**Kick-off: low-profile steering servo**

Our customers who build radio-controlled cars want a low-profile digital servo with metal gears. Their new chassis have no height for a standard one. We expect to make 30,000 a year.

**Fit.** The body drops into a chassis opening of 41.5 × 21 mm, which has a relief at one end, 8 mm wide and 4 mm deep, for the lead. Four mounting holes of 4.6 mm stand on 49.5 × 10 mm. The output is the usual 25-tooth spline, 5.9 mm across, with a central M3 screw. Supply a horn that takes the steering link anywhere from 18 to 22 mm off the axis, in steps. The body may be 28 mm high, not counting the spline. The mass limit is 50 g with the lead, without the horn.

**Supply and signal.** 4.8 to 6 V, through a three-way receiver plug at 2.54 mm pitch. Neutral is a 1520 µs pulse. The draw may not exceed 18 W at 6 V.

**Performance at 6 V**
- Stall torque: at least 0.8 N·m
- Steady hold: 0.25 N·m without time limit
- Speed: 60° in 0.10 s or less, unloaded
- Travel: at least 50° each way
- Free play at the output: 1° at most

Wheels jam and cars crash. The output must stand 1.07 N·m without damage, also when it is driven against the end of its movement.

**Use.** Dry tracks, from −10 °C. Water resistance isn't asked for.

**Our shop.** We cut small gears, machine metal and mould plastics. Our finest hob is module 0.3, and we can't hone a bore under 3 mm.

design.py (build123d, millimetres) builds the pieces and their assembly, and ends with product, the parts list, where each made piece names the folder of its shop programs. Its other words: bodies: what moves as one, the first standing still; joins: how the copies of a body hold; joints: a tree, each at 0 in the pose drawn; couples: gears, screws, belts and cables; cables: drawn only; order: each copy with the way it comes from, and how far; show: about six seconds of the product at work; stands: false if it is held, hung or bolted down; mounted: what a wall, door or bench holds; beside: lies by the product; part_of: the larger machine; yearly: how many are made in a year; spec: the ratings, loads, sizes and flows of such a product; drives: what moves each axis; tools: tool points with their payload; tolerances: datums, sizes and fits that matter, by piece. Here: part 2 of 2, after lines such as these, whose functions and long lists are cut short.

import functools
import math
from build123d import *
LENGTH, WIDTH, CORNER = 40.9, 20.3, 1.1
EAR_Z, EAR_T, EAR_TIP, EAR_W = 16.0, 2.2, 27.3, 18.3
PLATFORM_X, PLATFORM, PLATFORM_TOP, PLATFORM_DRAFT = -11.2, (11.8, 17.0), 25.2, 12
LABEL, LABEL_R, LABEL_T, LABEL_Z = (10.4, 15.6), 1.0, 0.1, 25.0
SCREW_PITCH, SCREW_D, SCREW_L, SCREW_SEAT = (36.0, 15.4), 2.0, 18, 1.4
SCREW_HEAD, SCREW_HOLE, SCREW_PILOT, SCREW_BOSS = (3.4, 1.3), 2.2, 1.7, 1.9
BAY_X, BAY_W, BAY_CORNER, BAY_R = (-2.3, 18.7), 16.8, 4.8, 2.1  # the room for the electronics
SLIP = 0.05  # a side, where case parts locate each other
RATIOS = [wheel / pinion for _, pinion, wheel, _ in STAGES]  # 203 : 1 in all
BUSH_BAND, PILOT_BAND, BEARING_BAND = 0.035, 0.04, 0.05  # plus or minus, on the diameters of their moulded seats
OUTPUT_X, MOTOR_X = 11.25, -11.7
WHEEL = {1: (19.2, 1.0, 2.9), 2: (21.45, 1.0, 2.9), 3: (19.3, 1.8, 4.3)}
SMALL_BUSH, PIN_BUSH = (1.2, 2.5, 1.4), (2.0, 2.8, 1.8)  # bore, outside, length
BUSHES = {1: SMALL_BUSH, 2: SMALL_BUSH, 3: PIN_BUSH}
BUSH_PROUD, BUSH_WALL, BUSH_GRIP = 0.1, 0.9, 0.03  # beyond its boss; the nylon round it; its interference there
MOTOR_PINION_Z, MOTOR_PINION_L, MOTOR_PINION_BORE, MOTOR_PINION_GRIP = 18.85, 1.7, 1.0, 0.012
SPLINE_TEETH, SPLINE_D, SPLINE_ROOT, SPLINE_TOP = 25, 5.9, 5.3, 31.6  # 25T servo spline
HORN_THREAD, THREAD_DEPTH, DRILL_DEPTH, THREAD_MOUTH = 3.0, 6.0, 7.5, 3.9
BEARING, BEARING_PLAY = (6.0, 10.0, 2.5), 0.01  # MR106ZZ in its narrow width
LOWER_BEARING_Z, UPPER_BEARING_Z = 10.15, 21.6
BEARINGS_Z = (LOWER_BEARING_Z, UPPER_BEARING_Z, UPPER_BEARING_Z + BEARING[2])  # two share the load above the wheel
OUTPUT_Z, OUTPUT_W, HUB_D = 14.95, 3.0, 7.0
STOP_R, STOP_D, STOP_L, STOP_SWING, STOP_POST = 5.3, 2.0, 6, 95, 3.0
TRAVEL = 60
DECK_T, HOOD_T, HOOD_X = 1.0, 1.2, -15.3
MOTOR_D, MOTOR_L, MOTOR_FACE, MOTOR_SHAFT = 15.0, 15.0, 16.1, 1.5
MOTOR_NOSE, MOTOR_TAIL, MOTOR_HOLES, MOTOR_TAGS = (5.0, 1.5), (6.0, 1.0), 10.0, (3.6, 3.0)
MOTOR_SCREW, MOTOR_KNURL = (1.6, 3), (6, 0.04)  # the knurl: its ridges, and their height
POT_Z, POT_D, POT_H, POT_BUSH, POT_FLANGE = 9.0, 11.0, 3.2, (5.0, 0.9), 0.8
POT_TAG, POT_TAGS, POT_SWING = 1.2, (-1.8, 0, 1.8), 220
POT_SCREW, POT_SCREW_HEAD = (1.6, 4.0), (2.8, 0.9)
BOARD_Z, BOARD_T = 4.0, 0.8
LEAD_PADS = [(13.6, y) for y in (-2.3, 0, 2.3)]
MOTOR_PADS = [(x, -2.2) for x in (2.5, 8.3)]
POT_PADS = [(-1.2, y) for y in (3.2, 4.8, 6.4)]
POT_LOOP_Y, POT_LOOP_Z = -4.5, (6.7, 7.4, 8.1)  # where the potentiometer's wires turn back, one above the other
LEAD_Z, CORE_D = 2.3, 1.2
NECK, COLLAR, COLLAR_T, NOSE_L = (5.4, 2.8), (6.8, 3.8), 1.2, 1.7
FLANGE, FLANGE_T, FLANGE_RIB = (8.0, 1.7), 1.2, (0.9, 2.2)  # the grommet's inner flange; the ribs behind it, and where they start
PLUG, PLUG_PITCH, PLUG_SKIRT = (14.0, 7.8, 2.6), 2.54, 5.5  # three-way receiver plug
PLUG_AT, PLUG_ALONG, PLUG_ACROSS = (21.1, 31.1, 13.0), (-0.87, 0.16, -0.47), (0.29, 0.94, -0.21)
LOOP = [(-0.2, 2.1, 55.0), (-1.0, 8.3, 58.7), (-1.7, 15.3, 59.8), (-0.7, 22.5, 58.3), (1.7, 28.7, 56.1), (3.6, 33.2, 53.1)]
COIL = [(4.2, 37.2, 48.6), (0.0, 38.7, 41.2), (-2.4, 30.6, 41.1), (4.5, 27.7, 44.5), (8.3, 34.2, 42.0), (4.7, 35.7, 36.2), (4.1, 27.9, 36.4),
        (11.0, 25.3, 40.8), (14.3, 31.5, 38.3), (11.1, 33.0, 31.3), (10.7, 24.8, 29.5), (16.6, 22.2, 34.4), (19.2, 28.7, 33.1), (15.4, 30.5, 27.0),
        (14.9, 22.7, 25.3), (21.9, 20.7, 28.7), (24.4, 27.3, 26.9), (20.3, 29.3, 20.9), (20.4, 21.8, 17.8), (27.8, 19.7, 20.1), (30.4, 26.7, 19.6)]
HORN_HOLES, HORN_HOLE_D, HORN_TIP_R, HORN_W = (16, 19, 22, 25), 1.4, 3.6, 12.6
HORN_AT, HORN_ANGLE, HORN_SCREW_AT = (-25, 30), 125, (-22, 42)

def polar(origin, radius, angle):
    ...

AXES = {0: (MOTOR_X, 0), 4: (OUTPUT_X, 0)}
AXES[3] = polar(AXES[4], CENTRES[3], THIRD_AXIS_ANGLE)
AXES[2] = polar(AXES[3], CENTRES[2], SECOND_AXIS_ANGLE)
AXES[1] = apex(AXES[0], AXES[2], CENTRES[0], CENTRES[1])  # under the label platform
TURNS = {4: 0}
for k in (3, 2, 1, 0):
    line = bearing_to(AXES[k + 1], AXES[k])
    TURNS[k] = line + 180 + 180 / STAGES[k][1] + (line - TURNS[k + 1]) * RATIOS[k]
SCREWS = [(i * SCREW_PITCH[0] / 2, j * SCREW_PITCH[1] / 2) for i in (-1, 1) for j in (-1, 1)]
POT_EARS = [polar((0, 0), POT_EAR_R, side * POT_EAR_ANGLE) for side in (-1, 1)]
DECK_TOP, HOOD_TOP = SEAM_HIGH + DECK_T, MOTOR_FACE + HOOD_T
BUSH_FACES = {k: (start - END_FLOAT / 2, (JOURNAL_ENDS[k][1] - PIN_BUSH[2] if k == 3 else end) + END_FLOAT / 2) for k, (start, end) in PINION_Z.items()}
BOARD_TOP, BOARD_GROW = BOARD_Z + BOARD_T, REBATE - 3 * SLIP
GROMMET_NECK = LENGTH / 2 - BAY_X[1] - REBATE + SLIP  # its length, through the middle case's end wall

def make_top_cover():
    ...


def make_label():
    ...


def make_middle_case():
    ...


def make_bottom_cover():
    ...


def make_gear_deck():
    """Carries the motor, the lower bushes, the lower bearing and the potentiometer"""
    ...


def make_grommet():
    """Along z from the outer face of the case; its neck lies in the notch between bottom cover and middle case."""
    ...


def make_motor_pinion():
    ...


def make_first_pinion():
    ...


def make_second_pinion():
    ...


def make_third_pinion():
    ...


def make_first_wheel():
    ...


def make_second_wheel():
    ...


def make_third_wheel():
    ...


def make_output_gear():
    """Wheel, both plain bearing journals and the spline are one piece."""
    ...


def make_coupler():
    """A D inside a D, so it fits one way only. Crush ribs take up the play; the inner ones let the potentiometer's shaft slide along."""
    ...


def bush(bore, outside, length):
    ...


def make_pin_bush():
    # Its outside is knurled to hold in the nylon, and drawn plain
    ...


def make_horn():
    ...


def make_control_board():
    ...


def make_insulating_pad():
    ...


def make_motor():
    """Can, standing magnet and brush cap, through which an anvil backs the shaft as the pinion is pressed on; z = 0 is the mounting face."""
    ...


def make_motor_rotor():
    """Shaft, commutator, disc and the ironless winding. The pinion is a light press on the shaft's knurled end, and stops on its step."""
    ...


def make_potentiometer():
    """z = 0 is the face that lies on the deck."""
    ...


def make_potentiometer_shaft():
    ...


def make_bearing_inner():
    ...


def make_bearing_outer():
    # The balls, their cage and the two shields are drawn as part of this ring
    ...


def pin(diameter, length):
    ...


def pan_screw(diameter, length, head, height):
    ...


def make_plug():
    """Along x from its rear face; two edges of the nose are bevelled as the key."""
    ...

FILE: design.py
def make_plug_contact():
    """A socket for a 0.64 square pin, with its crimp barrel."""
    with BuildPart() as contact:
        with BuildSketch(Plane.YZ.offset(PLUG_SKIRT)):
            Rectangle(1.85, 1.75)
            Rectangle(0.7, 0.7, mode=Mode.SUBTRACT)
        extrude(amount=PLUG[0] - 0.8 - PLUG_SKIRT)
        with BuildSketch(Plane.YZ.offset(PLUG_SKIRT)):
            Circle(CORE_D / 2 + 0.22)
            Circle(CORE_D / 2 + 0.02, mode=Mode.SUBTRACT)
        extrude(amount=-3)
    return contact.part


# ================================================================ where things stand
UPRIGHT = Plane(origin=(0, 0, EAR_TIP), x_dir=(0, 0, 1), z_dir=(0, -1, 0)).location
ON_PLUG = Plane(origin=PLUG_AT, x_dir=PLUG_ALONG, z_dir=Vector(PLUG_ACROSS).cross(Vector(PLUG_ALONG))).location
OVER = Rot(180, 0, 0)
ABOVE, BELOW = [0, -1, 0], [0, 1, 0]  # the servo's own up and down


def at(x, y, z):
    return UPRIGHT * Pos(x, y, z)


def on_axis(k, z):
    return at(*AXES[k], z) * Rot(0, 0, TURNS[k])


def point(x, y, z):
    return list(at(x, y, z).position)


def way(x, y, z):
    return list((at(x, y, z).position - UPRIGHT.position).normalized())


def lead_core(k):
    """Core 0 (signal), 1 (plus) or 2 (minus): from its solder hole through the grommet and the coil to its contact."""
    side, end = 1 - k, LENGTH / 2 + COLLAR_T + NOSE_L
    through = [[point(*LEAD_PADS[k], BOARD_Z), way(1, 0.35 * side, -0.8)], *([point(x, -side * CORE_D, LEAD_Z), way(1, 0, 0)] for x in (LENGTH / 2 - GROMMET_NECK - FLANGE_T - FLANGE_RIB[0], end))]
    middle = [Vector(p) for p in (point(end, 0, LEAD_Z), *LOOP, *COIL, PLUG_AT)]
    coil_axis, first = (Vector(COIL[0]) - Vector(COIL[-1])).normalized(), Vector(way(0, -1, 0))
    for i in range(1, len(middle) - 1):
        along = ((middle[i + 1] - middle[i]).normalized() + (middle[i] - middle[i - 1]).normalized()).normalized()
        across = coil_axis + first * max(0, 4 - i)
        across = (across - along * across.dot(along)).normalized()
        through.append([list(middle[i] + across * (side * CORE_D)), list(along)])
    return through + [[list((ON_PLUG * Pos(x, side * PLUG_PITCH, 0)).position), list(PLUG_ALONG)] for x in (0, PLUG_SKIRT - 0.5)]


def motor_wire(k):
    """Along the floor, under the board's parts, and up into its solder hole."""
    side, z, heading = 2 * k - 1, MOTOR_FACE - MOTOR_L + MOTOR_TAIL[1] / 2, -45 * k
    return [[point(MOTOR_X + MOTOR_TAGS[0] + 0.7, side * MOTOR_TAGS[1], z), way(1, 0, 0)], [point(BAY_X[0] - 0.7, side * 2.2, z), way(1, -0.1 * side, 0)],
            [point(*polar(MOTOR_PADS[k], -2.7, heading), z), way(*polar((0, 0), 1, heading), 0)], [point(*MOTOR_PADS[k], BOARD_Z), way(*polar((0, 0), 0.15, heading), 1)]]


def pot_wire(k):
    """With a loop of slack, so that both ends are soldered on the bench and the board swings clear of the potentiometer's screws."""
    (x, y), z, tag = POT_PADS[k], POT_LOOP_Z[k], OUTPUT_X - POT_D / 2 - POT_TAG
    bend = (tag - x) / 3
    return [[point(tag, POT_TAGS[k], POT_Z - POT_H + 0.7), way(-1, 0, 0)], [point(tag - bend, POT_TAGS[k] - bend, (z + POT_LOOP_Z[0]) / 2), way(0, -1, 0.15 * k)],
            [point(tag - bend, POT_LOOP_Y, z), way(0, -1, 0)], [point(x + bend, POT_LOOP_Y - bend, z), way(-1, 0, 0)], [point(x, POT_LOOP_Y, z), way(0, 1, 0)],
            [point(x, y - z + BOARD_TOP, z), way(0, 1, 0)], [point(x, y, BOARD_TOP), way(0, 0, -1)]]


def bush_places(k):
    return [at(*AXES[k], z) for z in (BUSH_FACES[k][0] - BUSHES[k][2], BUSH_FACES[k][1])]


def cable(d, finish, through):
    return {"d": d, "finish": finish, "through": [["case", *stop] for stop in through]}


if __name__ == "__main__":
    pin_bush, small_bush = make_pin_bush(), bush(*SMALL_BUSH)
    inner, outer, contact = make_bearing_inner(), make_bearing_outer(), make_plug_contact()
    case_screw, motor_screw, pot_screw = pan_screw(SCREW_D, SCREW_L, *SCREW_HEAD), pan_screw(*MOTOR_SCREW, 3.2, 1.3), pan_screw(*POT_SCREW, *POT_SCREW_HEAD)
    assembly = Compound(children=[
        UPRIGHT * make_middle_case(),  # Middle case-1
        UPRIGHT * make_top_cover(),  # Top cover-1
        UPRIGHT * make_bottom_cover(),  # Bottom cover-1
        UPRIGHT * make_gear_deck(),  # Gear deck-1
        at(PLATFORM_X, 0, LABEL_Z) * make_label(),  # Label-1
        *[at(x, y, SCREW_SEAT) * OVER * case_screw for x, y in SCREWS],  # Case screw
        at(*AXES[0], MOTOR_FACE) * make_motor(),  # Motor-1
        on_axis(0, MOTOR_FACE) * make_motor_rotor(),  # Motor rotor-1
        *[at(MOTOR_X, side * MOTOR_HOLES / 2, HOOD_TOP) * motor_screw for side in (-1, 1)],  # Motor screw
        on_axis(0, MOTOR_PINION_Z) * make_motor_pinion(),  # Motor pinion-1
        on_axis(1, 0) * make_first_pinion(),  # First pinion-1
        on_axis(1, WHEEL[1][0]) * make_first_wheel(),  # First wheel-1
        on_axis(2, 0) * make_second_pinion(),  # Second pinion-1
        on_axis(2, WHEEL[2][0]) * make_second_wheel(),  # Second wheel-1
        on_axis(3, 0) * make_third_pinion(),  # Third pinion-1
        on_axis(3, WHEEL[3][0]) * make_third_wheel(),  # Third wheel-1
        *[place * small_bush for k in (1, 2) for place in bush_places(k)],  # Sintered bush
        *[place * pin_bush for place in bush_places(3)],  # Pin bush
        on_axis(4, 0) * make_output_gear(),  # Output gear-1
        on_axis(4, OUTPUT_Z) * Pos(STOP_R, 0, 0) * pin(STOP_D, STOP_L),  # Stop pin-1
        *[on_axis(4, z) * inner for z in BEARINGS_Z],  # Bearing inner ring
        *[on_axis(4, z) * outer for z in BEARINGS_Z],  # Bearing outer ring
        on_axis(4, LOWER_BEARING_Z) * make_coupler(),  # Coupler-1
        at(*AXES[4], POT_Z) * make_potentiometer(),  # Potentiometer-1
        on_axis(4, POT_Z) * make_potentiometer_shaft(),  # Potentiometer shaft-1
        *[at(OUTPUT_X + x, y, POT_Z - POT_FLANGE) * OVER * pot_screw for x, y in POT_EARS],  # Potentiometer screw
        at(0, 0, BOARD_TOP) * OVER * make_control_board(),  # Control board-1
        at(*AXES[4], BOARD_TOP) * make_insulating_pad(),  # Insulating pad-1
        at(LENGTH / 2, 0, LEAD_Z) * Rot(0, 90, 90) * make_grommet(),  # Grommet-1
        ON_PLUG * make_plug(),  # Plug housing-1
        *[ON_PLUG * Pos(0, side * PLUG_PITCH, 0) * contact for side in (-1, 0, 1)],  # Plug contact
        Pos(*HORN_AT, 0) * Rot(0, 0, HORN_ANGLE) * make_horn(),  # Horn-1
        Pos(*HORN_SCREW_AT, 2.4) * OVER * pan_screw(HORN_THREAD, 6, 5.6, 2.4),  # Horn screw-1
    ])

MOTOR = "coreless DC motor 15 x 15 mm, 6 V, 24000 rpm, 1.6 ohm, 2.35 mN m per A, stepped and knurled shaft"
POT = f"servo potentiometer 5 kOhm, {POT_D:g} mm, {POT_SWING} degrees"
MR106 = "shielded ball bearing MR106ZZ/W2.5 6x10x2.5"
CONNECTOR = "servo plug, 3 ways at 2.54 mm, 3 A"
NYLON = {"material": "PA6-GF30", "finish": "#2b2b2d plastic"}
STEEL = {"material": "case-hardening steel 16MnCr5", "finish": "blackened steel"}
ALLOY = {"material": "aluminium 7075-T6", "finish": "aluminium"}
ORDINALS = {1: "First", 2: "Second", 3: "Third"}
TRAIN = ["motor", "first gear", "second gear", "third gear", "output"]
PINIONS = ["Motor pinion-1", *(f"{name} pinion-1" for name in ORDINALS.values())]
WHEELS = [*(f"{name} wheel-1" for name in ORDINALS.values()), "Output gear-1"]
LOWER_BUSHES, UPPER_BUSHES = ["Sintered bush-1", "Sintered bush-3", "Pin bush-1"], ["Sintered bush-2", "Sintered bush-4", "Pin bush-2"]


def copies(name, count):
    return [f"{name}-{k + 1}" for k in range(count)]


def put(names, side, travel=30):
    return {"put": names, "from": side, "travel": travel}


def held_seat(k, z, diameter, band):
    return {"at": [*AXES[k], z], "d": diameter, "size": [-band, band]}


def held_seats(end):
    """The seats of the three bushes, gauged near their floors, and of the bearing, in the deck (0) or the top cover (1)."""
    bushes = [held_seat(k, BUSH_FACES[k][end] + (2 * end - 1) * (length - 0.2), outside - BUSH_GRIP, BUSH_BAND) for k, (_, outside, length) in BUSHES.items()]
    return [*bushes, held_seat(4, (LOWER_BEARING_Z, UPPER_BEARING_Z)[end] + BEARING[2] / 2, BEARING[1], BEARING_BAND)]


def forming_screw(d, length, pitch):
    return {"bought": f"thread-forming pan head screw {d:g} x {length:g}, cross recess", "material": "steel", "finish": "zinc steel", "threads": [{"male": True, "d": d, "pitch": -pitch, "from": [0, 0, 0], "to": [0, 0, -length]}]}


product = {
    "name": "Low-profile digital metal-gear servo",
    "yearly": 30000,
    "pieces": {
        "Top cover": {"folder": "top_cover", **NYLON},
        "Middle case": {"folder": "middle_case", "material": "aluminium 6061-T6", "finish": "aluminium"},
        "Bottom cover": {"folder": "bottom_cover", **NYLON},
        "Gear deck": {"folder": "gear_deck", **NYLON},
        "Label": {"folder": "label", "material": "PET", "finish": "#ee3b40 plastic"},
        "Motor pinion": {"folder": "motor_pinion", "material": "brass C360", "finish": "brass"},
        **{f"{name} pinion": {"folder": f"{name.lower()}_pinion", **STEEL} for name in ORDINALS.values()},
        **{f"{name} wheel": {"folder": f"{name.lower()}_wheel", **(STEEL if name == "Third" else ALLOY)} for name in ORDINALS.values()},
        "Output gear": {"folder": "output_gear", **STEEL},
        "Pin bush": {"folder": "pin_bush", "material": "brass C360", "finish": "brass"},
        "Coupler": {"folder": "coupler", "material": "acetal (POM)", "finish": "white plastic"},
        "Control board": {"folder": "control_board", "material": "FR4", "finish": "green plastic"},
        "Insulating pad": {"folder": "insulating_pad", "material": "foam", "finish": "dark grey plastic"},
        "Grommet": {"folder": "grommet", "material": "rubber NBR", "finish": "black rubber"},
        "Horn": {"folder": "horn", **NYLON},
        "Motor": {"bought": MOTOR, "material": "steel", "finish": "zinc steel", "grams": 12.8,
                  "threads": [{"male": False, "d": MOTOR_SCREW[0], "pitch": 0.35, "from": [0, side * MOTOR_HOLES / 2, 0], "to": [0, side * MOTOR_HOLES / 2, -2.3]} for side in (-1, 1)]},
        "Motor rotor": {"bought": MOTOR, "material": "steel", "finish": "copper", "grams": 2.0},
        "Potentiometer": {"bought": POT, "material": "PBT-GF30", "finish": "black plastic", "grams": 1.2},
        "Potentiometer shaft": {"bought": POT, "material": "brass", "finish": "brass", "grams": 0.5},
        "Bearing inner ring": {"bought": MR106, "material": "bearing steel 100Cr6", "finish": "steel", "grams": 0.2},
        "Bearing outer ring": {"bought": MR106, "material": "bearing steel 100Cr6", "finish": "steel", "grams": 0.45},
        "Sintered bush": {"bought": "oil-filled sintered bronze bush {:g} x {:g} x {:g}".format(*SMALL_BUSH), "material": "sintered bronze", "finish": "bronze"},
        "Stop pin": {"bought": f"hardened dowel pin ISO 8734 {STOP_D:g} x {STOP_L}", "material": "bearing steel 100Cr6", "finish": "steel"},
        "Case screw": forming_screw(SCREW_D, SCREW_L, 0.6),
        "Potentiometer screw": forming_screw(*POT_SCREW, 0.5),
        "Motor screw": {"bought": "ISO7045 M1.6x3"},  # driven with thread-locking lacquer, which is not listed
        "Horn screw": {"bought": "ISO7045 M3x6"},
        "Plug housing": {"bought": CONNECTOR, "material": "PA6", "finish": "#2b2b2d plastic", "grams": 0.25},
        "Plug contact": {"bought": CONNECTOR, "material": "brass", "finish": "gold", "grams": 0.1},
    },
    "bodies": {
        "case": ["Middle case-1"],
        "motor": ["Motor rotor-1", "Motor pinion-1"],
        **{TRAIN[k]: [PINIONS[k], WHEELS[k - 1]] for k in ORDINALS},
        "output": ["Output gear-1", "Stop pin-1", "Coupler-1", "Potentiometer shaft-1", *copies("Bearing inner ring", 3)],
    },
    "joins": [
        ["Motor pinion-1", "Motor rotor-1", "press"],
        *([PINIONS[k], WHEELS[k - 1], "press"] for k in ORDINALS),
        *([name, "Output gear-1", "press"] for name in ("Stop pin-1", "Coupler-1", *copies("Bearing inner ring", 3))),
        *([name, "Gear deck-1", "press"] for name in LOWER_BUSHES),
        *([name, "Top cover-1", "press"] for name in UPPER_BUSHES),
        ["Label-1", "Top cover-1", "glue"],
        ["Insulating pad-1", "Control board-1", "glue"],
    ],
    "joints": [
        {"name": "output", "type": "hinge", "on": "case", "moves": "output", "at": point(*AXES[4], UPPER_BEARING_Z + 1), "axis": ABOVE, "range": [-TRAVEL, TRAVEL]},
        *({"name": TRAIN[k], "type": "hinge", "on": "case", "moves": TRAIN[k], "at": point(*AXES[k], WHEEL[k][0] if k else MOTOR_FACE), "axis": ABOVE} for k in (3, 2, 1, 0)),
    ],
    "couples": [{"follows": TRAIN[k], "drive": TRAIN[k + 1], "ratio": -RATIOS[k], "between": [PINIONS[k], WHEELS[k]]} for k in (3, 2, 1, 0)],
    # The range is the controller's; the stop pin meets its posts at 95 degrees each way, inside the potentiometer's 110.
    # Speed at 6 V: 24000 rpm / 203 = 118 rpm, and 111 (0.09 s for 60 degrees) against the drag of the greased train.
    # Stall through bridge, shunt and lead (1.85 ohm): 2.6 A at 4.8 V; at 6 V the board limits it to 2.9 A.
    # Free play at the spline, with the motor held: 0.4 degrees in the teeth and 0.3 in bushes and bearings.
    "drives": [{"joint": "output", "by": ["Motor-1", "Motor rotor-1"], "rated": 0.31, "peak": 0.935, "speed": 667, "brake": False}],
    "tools": [{"on": "Output gear-1", "at": point(OUTPUT_X, HORN_HOLES[1], SPLINE_TOP), "payload_kg": 1.5}],
    # Supply: 4.8 to 6 V from the receiver on the red and brown cores (26 AWG), 2.9 A at most; taking it or the pulses away stops the motor.
    # Motor: bridge Q1, Q2, Q4, Q5 (5 A), two wires from J2. It brakes, its legs are interlocked, and the shunt R3 limits each pulse.
    # Logic: 3.3 V, 10 mA from U2, for the controller U1 and the potentiometer.
    # Potentiometer: three wires from J3, its wiper to U1's converter. Command: pulses of 2.5 V or more, 1520 us at neutral, on the orange core, to U1.
    # U1's firmware closes the loop and throttles a long stall. It is loaded, and the neutral trimmed, through TP1 on the board's open face.
    # The teeth and journals get synthetic grease (NLGI 1, with PTFE), the motor's pocket heat paste, and the lead a bead of glue behind the grommet; none is drawn
    "cables": [
        *(cable(CORE_D, finish, lead_core(k)) for k, finish in enumerate(("#ff8a1e plastic", "#f5323c plastic", "#6e4038 plastic"))),
        *(cable(0.9, finish, motor_wire(k)) for k, finish in enumerate(("red plastic", "black plastic"))),
        *(cable(0.6, finish, pot_wire(k)) for k, finish in enumerate(("black plastic", "white plastic", "red plastic"))),
    ],
    "order": [
        # The gearbox is built on the deck and closed by the top cover; the ribs on its pegs hold it until the screws are in.
        {"put": ["Gear deck-1"]},
        put(LOWER_BUSHES, ABOVE, 12),
        {"group": "motor", "steps": [{"put": ["Motor-1", "Motor rotor-1"]}, put(["Motor pinion-1"], ABOVE, 8)]},
        put(["@motor"], BELOW),
        put(copies("Motor screw", 2), ABOVE, 12),
        {"group": "output gear", "steps": [{"put": ["Output gear-1"]}, put(["Stop pin-1", "Coupler-1"], BELOW, 14), put(["Bearing inner ring-1", "Bearing outer ring-1"], BELOW, 8)]},
        put(["@output gear"], ABOVE, 20),
        *(step for k, side in ((3, BELOW), (1, ABOVE), (2, BELOW))
          for step in ({"group": TRAIN[k], "steps": [{"put": [WHEELS[k - 1]]}, put([PINIONS[k]], side, 10)]}, put([f"@{TRAIN[k]}"], ABOVE, 20))),
        put(["Bearing inner ring-2", "Bearing outer ring-2"], ABOVE, 12),
        put(["Bearing inner ring-3", "Bearing outer ring-3"], ABOVE, 12),
        {"group": "cover", "steps": [{"put": ["Top cover-1"]}, put(UPPER_BUSHES, BELOW, 18)]},
        put(["@cover"], ABOVE, 25),
        # Then it is turned over, and the rest goes in from the bottom. The potentiometer comes wired to the board, and enters the coupler in sight.
        put(["Middle case-1"], BELOW, 15),
        put(["Potentiometer-1", "Potentiometer shaft-1"], BELOW, 20),
        put(copies("Potentiometer screw", 2), BELOW, 20),
        {"group": "board", "steps": [{"put": ["Control board-1"]}, put(["Insulating pad-1"], ABOVE, 5)]},
        put(["@board"], BELOW, 10),
        put(["Grommet-1"], BELOW, 10),  # it is threaded on the lead before that is soldered to the board
        put(["Bottom cover-1"], BELOW, 10),
        put(copies("Case screw", 4), BELOW, 25),
        put(["Label-1"], ABOVE, 8),
        {"group": "plug", "steps": [{"put": ["Plug housing-1"]}, put(copies("Plug contact", 3), [-v for v in PLUG_ALONG], 15)]},
        put(["@plug"], list(PLUG_ALONG), 10),
        put(["Horn-1", "Horn screw-1"], [0, 0, 1], 10),
    ],
    "show": [{"move": {"output": TRAVEL}, "seconds": 1.2}, {"move": {"output": -TRAVEL}, "seconds": 2}, {"move": {"output": TRAVEL / 2}, "seconds": 1.6}, {"move": {"output": 0}, "seconds": 1.2}],
    "stands": False,
    "mounted": ["Top cover-1"],
    "part_of": "radio-controlled model car",
    "beside": ["Horn-1", "Horn screw-1"],  # supplied loose; they go on the spline once the servo is centred in its model
    # These seats grip the bushes and set the play at the spline; the moulds' pins are corrected to the middle of each band.
    "tolerances": {"Gear deck": {"features": [held_seat(0, MOTOR_FACE + HOOD_T / 2, MOTOR_NOSE[0] + SLIP, PILOT_BAND), *held_seats(0)]}, "Top cover": {"features": held_seats(1)}},
    # The mass is with the lead and without the horn.
    "spec": {"grams": 49.5, "volts": 6, "watts": 18, "loads": [{"joint": "output", "newton_metres": 1.07}]},
}
